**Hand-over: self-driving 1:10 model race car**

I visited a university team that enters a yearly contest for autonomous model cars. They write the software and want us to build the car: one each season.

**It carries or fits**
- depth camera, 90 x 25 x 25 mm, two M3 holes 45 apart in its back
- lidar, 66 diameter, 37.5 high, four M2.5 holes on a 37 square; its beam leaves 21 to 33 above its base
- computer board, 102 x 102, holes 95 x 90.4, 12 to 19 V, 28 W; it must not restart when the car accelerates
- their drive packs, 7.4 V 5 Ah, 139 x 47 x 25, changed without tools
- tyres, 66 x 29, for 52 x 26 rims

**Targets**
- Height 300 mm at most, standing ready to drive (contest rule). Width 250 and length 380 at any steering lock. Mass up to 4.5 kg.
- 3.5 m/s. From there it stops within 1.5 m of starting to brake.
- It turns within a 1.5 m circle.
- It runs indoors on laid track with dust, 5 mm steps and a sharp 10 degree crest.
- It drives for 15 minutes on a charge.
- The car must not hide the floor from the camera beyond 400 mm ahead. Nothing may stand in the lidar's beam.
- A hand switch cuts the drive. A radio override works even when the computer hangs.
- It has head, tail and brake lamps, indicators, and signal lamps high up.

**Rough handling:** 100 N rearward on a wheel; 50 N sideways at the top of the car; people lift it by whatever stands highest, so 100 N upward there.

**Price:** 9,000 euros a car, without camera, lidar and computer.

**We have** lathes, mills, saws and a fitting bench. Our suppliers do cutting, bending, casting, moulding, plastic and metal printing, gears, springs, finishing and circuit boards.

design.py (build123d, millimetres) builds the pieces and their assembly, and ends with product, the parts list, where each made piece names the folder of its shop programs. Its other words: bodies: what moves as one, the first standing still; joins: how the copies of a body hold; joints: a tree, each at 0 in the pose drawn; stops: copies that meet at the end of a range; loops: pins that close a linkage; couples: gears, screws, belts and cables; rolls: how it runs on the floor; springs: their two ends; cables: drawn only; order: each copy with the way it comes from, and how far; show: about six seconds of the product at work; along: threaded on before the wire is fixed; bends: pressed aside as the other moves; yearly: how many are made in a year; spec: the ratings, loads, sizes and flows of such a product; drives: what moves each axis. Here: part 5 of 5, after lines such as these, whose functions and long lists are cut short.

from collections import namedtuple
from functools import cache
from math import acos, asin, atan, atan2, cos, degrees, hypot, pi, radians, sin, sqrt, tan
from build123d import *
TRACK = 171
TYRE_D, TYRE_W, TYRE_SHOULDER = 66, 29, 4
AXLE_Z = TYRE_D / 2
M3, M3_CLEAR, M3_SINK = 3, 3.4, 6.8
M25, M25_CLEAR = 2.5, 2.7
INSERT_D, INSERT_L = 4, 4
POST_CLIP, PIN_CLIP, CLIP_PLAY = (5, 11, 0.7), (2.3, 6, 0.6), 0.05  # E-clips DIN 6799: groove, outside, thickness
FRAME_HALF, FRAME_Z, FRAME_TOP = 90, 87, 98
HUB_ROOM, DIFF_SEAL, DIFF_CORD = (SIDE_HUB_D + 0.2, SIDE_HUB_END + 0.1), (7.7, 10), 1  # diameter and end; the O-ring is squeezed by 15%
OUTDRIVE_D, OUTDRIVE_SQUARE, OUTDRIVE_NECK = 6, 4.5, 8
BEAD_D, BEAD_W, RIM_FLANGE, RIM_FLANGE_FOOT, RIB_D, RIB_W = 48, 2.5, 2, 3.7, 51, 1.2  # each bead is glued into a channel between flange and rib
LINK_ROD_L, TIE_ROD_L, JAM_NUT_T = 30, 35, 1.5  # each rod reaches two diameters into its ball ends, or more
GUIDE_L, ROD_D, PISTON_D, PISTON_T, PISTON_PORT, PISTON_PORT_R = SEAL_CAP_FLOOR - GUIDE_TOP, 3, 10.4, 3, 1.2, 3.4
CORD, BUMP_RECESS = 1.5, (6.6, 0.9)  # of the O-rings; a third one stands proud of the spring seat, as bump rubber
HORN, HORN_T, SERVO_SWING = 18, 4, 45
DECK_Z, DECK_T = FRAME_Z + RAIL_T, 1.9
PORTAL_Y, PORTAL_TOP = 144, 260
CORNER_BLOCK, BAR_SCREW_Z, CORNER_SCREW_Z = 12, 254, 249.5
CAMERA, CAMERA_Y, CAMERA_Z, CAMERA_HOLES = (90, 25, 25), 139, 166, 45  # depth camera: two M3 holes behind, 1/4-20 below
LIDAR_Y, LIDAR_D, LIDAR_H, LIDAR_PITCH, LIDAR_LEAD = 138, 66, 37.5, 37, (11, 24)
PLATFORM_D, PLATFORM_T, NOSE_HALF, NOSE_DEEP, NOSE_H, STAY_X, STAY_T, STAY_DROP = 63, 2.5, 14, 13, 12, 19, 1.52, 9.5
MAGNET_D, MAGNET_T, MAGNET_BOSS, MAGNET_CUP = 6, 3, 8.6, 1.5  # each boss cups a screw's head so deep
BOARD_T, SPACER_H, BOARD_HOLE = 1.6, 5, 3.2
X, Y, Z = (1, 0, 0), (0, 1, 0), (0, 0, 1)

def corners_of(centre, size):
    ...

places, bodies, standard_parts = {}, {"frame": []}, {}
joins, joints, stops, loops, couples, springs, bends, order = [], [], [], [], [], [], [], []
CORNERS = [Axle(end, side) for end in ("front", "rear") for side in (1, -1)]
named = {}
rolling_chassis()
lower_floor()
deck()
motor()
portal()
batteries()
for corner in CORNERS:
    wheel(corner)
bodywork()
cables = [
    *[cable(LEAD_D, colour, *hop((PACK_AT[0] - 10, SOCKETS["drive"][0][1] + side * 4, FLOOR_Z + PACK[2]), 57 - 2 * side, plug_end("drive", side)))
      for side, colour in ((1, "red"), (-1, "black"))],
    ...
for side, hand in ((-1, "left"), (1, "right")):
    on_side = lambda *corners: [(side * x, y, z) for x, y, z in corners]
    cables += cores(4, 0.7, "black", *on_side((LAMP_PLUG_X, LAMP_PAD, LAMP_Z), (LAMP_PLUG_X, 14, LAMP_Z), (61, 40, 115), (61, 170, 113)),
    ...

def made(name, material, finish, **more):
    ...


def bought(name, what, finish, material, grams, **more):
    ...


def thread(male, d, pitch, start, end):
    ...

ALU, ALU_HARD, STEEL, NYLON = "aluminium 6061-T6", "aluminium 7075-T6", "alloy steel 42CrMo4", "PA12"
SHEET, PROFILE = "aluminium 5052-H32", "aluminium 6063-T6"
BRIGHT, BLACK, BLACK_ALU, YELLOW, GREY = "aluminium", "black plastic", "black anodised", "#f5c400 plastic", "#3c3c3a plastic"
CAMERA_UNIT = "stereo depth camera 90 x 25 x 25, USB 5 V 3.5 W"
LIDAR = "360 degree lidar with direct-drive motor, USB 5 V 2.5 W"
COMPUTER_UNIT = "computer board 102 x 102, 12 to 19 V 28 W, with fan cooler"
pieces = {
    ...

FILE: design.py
    **made("Deck post", ALU, BLACK_ALU), **made("Battery stop", ALU, BRIGHT), **made("Battery hanger", NYLON, BLACK), **made("Deck", SHEET, BLACK_ALU),
    **made("Battery fence", ALU, BRIGHT), **made("Switch plate", SHEET, BRIGHT), **made("Battery guard", SHEET, BLACK_ALU),
    "Gear guard": {"folder": "battery_stop", "material": ALU, "finish": BRIGHT},
    **made("Side rail left", ALU, BRIGHT), **made("Side rail right", ALU, BRIGHT), **made("Top bar", PROFILE, BRIGHT),
    **made("Portal upright", ALU, BRIGHT), **made("Corner block", ALU, BRIGHT),
    **made("Camera holder left", "ABS", YELLOW), **made("Camera holder right", "ABS", YELLOW), **made("Lamp housing left", "ABS", YELLOW),
    **made("Lamp housing right", "ABS", YELLOW),
    **made("Lidar mount", NYLON, BLACK), **made("Lidar stay", SHEET, BRIGHT), **made("Number plate", "acrylic", "white plastic"),
    **made("Front shell", NYLON, GREY), **made("Rear shell", NYLON, GREY), **made("Bonnet", NYLON, YELLOW),
    "Amber beacon": {"folder": "beacon", "material": "acrylic", "finish": "#ffc060 plastic"},
    "Clear beacon": {"folder": "beacon", "material": "acrylic", "finish": "#f4f0f0 plastic"},
    **made("Power board", "FR4", BLACK), **made("Control board", "FR4", BLACK), **made("Head lamp board", "FR4", BLACK),
    **made("Tail lamp board", "FR4", BLACK),
    **bought("Drive battery", "hard-case lithium polymer racing pack 7.4 V 5000 mAh with balance socket, 139 x 47 x 25", BLACK, "ABS", 270),
    **bought("Computer battery", "lithium polymer pack 14.8 V 1800 mAh with built-in protection and balancing board and its thermistor, 106 x 34 x 26",
             BLACK, "PVC", 185),
    **bought("Drive strap", "hook-and-loop strap 16 x 200", "black fabric", "fabric", 3),
    **bought("Hanger strap", "hook-and-loop strap 16 x 150", "black fabric", "fabric", 2),
    **bought("Upright tie", "cable tie 2.5 x 100", "white plastic", "PA6", 0.2, flexible=True),
    **bought("Bar tie", "cable tie 2.5 x 120", "white plastic", "PA6", 0.3, flexible=True),
    **bought("Lead tie", "cable tie 2.5 x 100", "white plastic", "PA6", 0.2, flexible=True),
    **bought("Grommet", "oval grommet 46 x 14 for 2 mm sheet", "black rubber", "rubber EPDM", 1.2),
    **bought("Speed controller", "sensored brushless speed controller 7.4 V 60 A with current limit (set to 32 A), low-voltage cut-off, "
                                 "signal-loss brake and 6 V 3 A output", BLACK, "aluminium", 55),
    **bought("Depth camera", CAMERA_UNIT, BRIGHT, "aluminium", 68,
             threads=[thread(False, M3, 0.5, (x, CAMERA[1], 0), (x, CAMERA[1] - 4, 0)) for x in (-CAMERA_HOLES / 2, CAMERA_HOLES / 2)]),
    **bought("Camera window", CAMERA_UNIT, BLACK, "glass", 4),
    **bought("Lidar base", LIDAR, BLACK, "ABS", 85, threads=[thread(False, M25, 0.45, (*p, 0), (*p, 5))
                                                             for p in corners_of((0, 0), (LIDAR_PITCH, LIDAR_PITCH))]),
    **bought("Lidar head", LIDAR, "#0c0c10 plastic", "PC", 50),
    **bought("Computer", COMPUTER_UNIT, "#14242c plastic", "FR4", 140), **bought("Computer cooler", COMPUTER_UNIT, BLACK, "aluminium", 90),
    **bought("USB plug", "USB-A plug, moulded on its lead", BLACK, "PVC", 4), **bought("Camera plug", "USB-C plug, moulded on its lead", BLACK, "PVC", 3),
    **bought("Supply plug", "barrel plug 5.5 x 2.5, moulded on its lead", BLACK, "PVC", 4),
    **bought("Battery plug", "XT60 plug 60 A", BLACK, "PA6", 4), **bought("Battery socket", "XT60 panel socket 60 A", BLACK, "PA6", 5),
    **bought("Computer plug", "XT30 plug 30 A", BLACK, "PA6", 1), **bought("Computer socket", "XT30 panel socket 30 A", BLACK, "PA6", 2),
    **bought("Controller plug", "EC3 plug 60 A", "blue plastic", "PA6", 3), **bought("Controller socket", "EC3 socket 60 A", "blue plastic", "PA6", 3),
    **bought("Stop switch", "toggle switch 12 V 50 A, M12 bush", "red plastic", "PA6", 22, threads=[thread(True, 12, 0.75, (0, 0, -DECK_T), (0, 0, 6))]),
    **bought("Stop switch nut", "panel nut M12x0.75", "nickel", "brass", 1.5, threads=[thread(False, 12, 0.75, (0, 0, 0), (0, 0, 2.5))]),
    **bought("Power switch", "toggle switch 30 V 6 A, M6 bush", "nickel", "brass", 5, threads=[thread(True, 6, 0.75, (0, 0, -DECK_T), (0, 0, 6))]),
    **bought("Power switch nut", "panel nut M6x0.75", "nickel", "brass", 0.4, threads=[thread(False, 6, 0.75, (0, 0, 0), (0, 0, 1.6))]),
    **bought("Fuse holder", "blade fuse holder with 30 A fuse", BLACK, "PA6", 7), **bought("Receiver", "radio receiver 2.4 GHz 5 V", BLACK, "ABS", 6),
    **bought("Inertial sensor", "inertial sensor module 5 V, I2C", "blue plastic", "FR4", 2),
    **bought("Board spacer", f"spacer 3.2 x 6 x {SPACER_H}", "white plastic", "PA6", 0.1),
    **bought("Switch spacer", "spacer 3.2 x 6 x 25", BRIGHT, "aluminium", 1.4),
    "LED": {"bought": "LED 5"}, "Magnet": {"bought": f"MAGNET {MAGNET_D}x{MAGNET_T}"},
    "Threaded rod": {"bought": f"ROD M3x{LINK_ROD_L}", "finish": "blackened steel"}, "Tie rod": {"bought": f"ROD M3x{TIE_ROD_L}", "finish": "blackened steel"},
    "Wheel nut": {"bought": "ISO10511 M4"}, "Wheel washer": {"bought": "ISO7089 M4"}, "Lock nut": {"bought": "ISO10511 M3"},
    "Jam nut": {"bought": "ISO4035 M3", "finish": "blackened steel"}, "Clinch nut": {"bought": "CLINCH M3"},
    "Post clip": {"bought": f"DIN6799 {POST_CLIP[0]}"}, "Pin clip": {"bought": f"DIN6799 {PIN_CLIP[0]}", "finish": "blackened steel"},
    "O-ring": {"bought": f"ORING {ROD_D}x{CORD}"}, "Outdrive seal": {"bought": f"ORING {OUTDRIVE_D}x{DIFF_CORD}"},
    "Insert": {"bought": f"INSERT M3x{INSERT_L}"},
    **standard_parts,
}
LAP = round(pi * TYRE_D, 1)  # one turn of the wheels
wheels_up = lambda angle: {f"{c.name} arm": angle for c in CORNERS}

product = {
    "name": "Autonomous 1:10 model race car",
    "yearly": 1,  # the team builds one car a season
    "pieces": pieces, "bodies": bodies, "joins": joins, "joints": joints, "stops": stops, "loops": loops, "couples": couples, "springs": springs,
    "bends": bends, "order": order, "cables": cables,
    "rolls": {"along": [0, -1, 0], "wheels": [[f"{c.name} wheel", named[c.name, "tyre"]] for c in CORNERS]},
    # The motor gives 5 mNm an ampere, through 3.2:1 to the centre shaft; the controller's limit of 32 A sets the peak. No drive has a holding brake.
    "drives": [{"joint": "centre shaft", "by": ["Motor can-1", "Motor rotor-1"], "rated": 0.2, "peak": 0.48, "speed": 17900, "brake": False},
               {"joint": "steering", "by": ["Servo case-1", "Servo output-1"], "rated": 0.5, "peak": 1.5, "speed": 600, "brake": False},
               {"joint": "lidar", "by": ["Lidar base-1", "Lidar head-1"], "rated": 0.003, "peak": 0.008, "speed": 3600, "brake": False}],
    "show": [{"light": True, "seconds": 0.3},
             {"move": {**wheels_up(0), "roll": LAP, "lidar": 720}, "seconds": 1.4},
             {"move": {"steering": SERVO_SWING, "lidar": 1080}, "seconds": 0.7},
             {"move": {"steering": -SERVO_SWING, "lidar": 1620}, "seconds": 1.1},
             {"move": {"steering": 0, "lidar": 1980}, "seconds": 0.7},
             {"move": {**wheels_up(6), "lidar": 2160}, "seconds": 0.4},
             {"move": {**wheels_up(0), "lidar": 2340}, "seconds": 0.4},
             {"move": {"roll": 0, "lidar": 3060}, "seconds": 1.3}],
    "spec": {"grams": 3500, "size": [TRACK + TYRE_W, None, PORTAL_TOP + PLATFORM_T + LIDAR_H], "volts": 14.8,  # the mass is an estimate
             "loads": [{"joint": "centre shaft", "newton_metres": 0.48},  # the motor's peak, at the controller's current limit
                       {"joint": "steering", "newton_metres": 0.8},  # where the servo saver gives way
                       {"on": "Top bar-1", "newtons": 50, "way": list(X), "at": [-FRAME_HALF, PORTAL_Y, BAR_SCREW_Z]},  # a knock
                       {"on": "Rim-1", "newtons": 100, "way": list(Y), "at": [TRACK / 2, -BEAD_D / 2, AXLE_Z]},  # a wheel meets an obstacle
                       {"on": "Top bar-1", "newtons": 100, "way": list(Z), "at": [0, PORTAL_Y, PORTAL_TOP]}]},  # carried by the portal, at 3 g
}
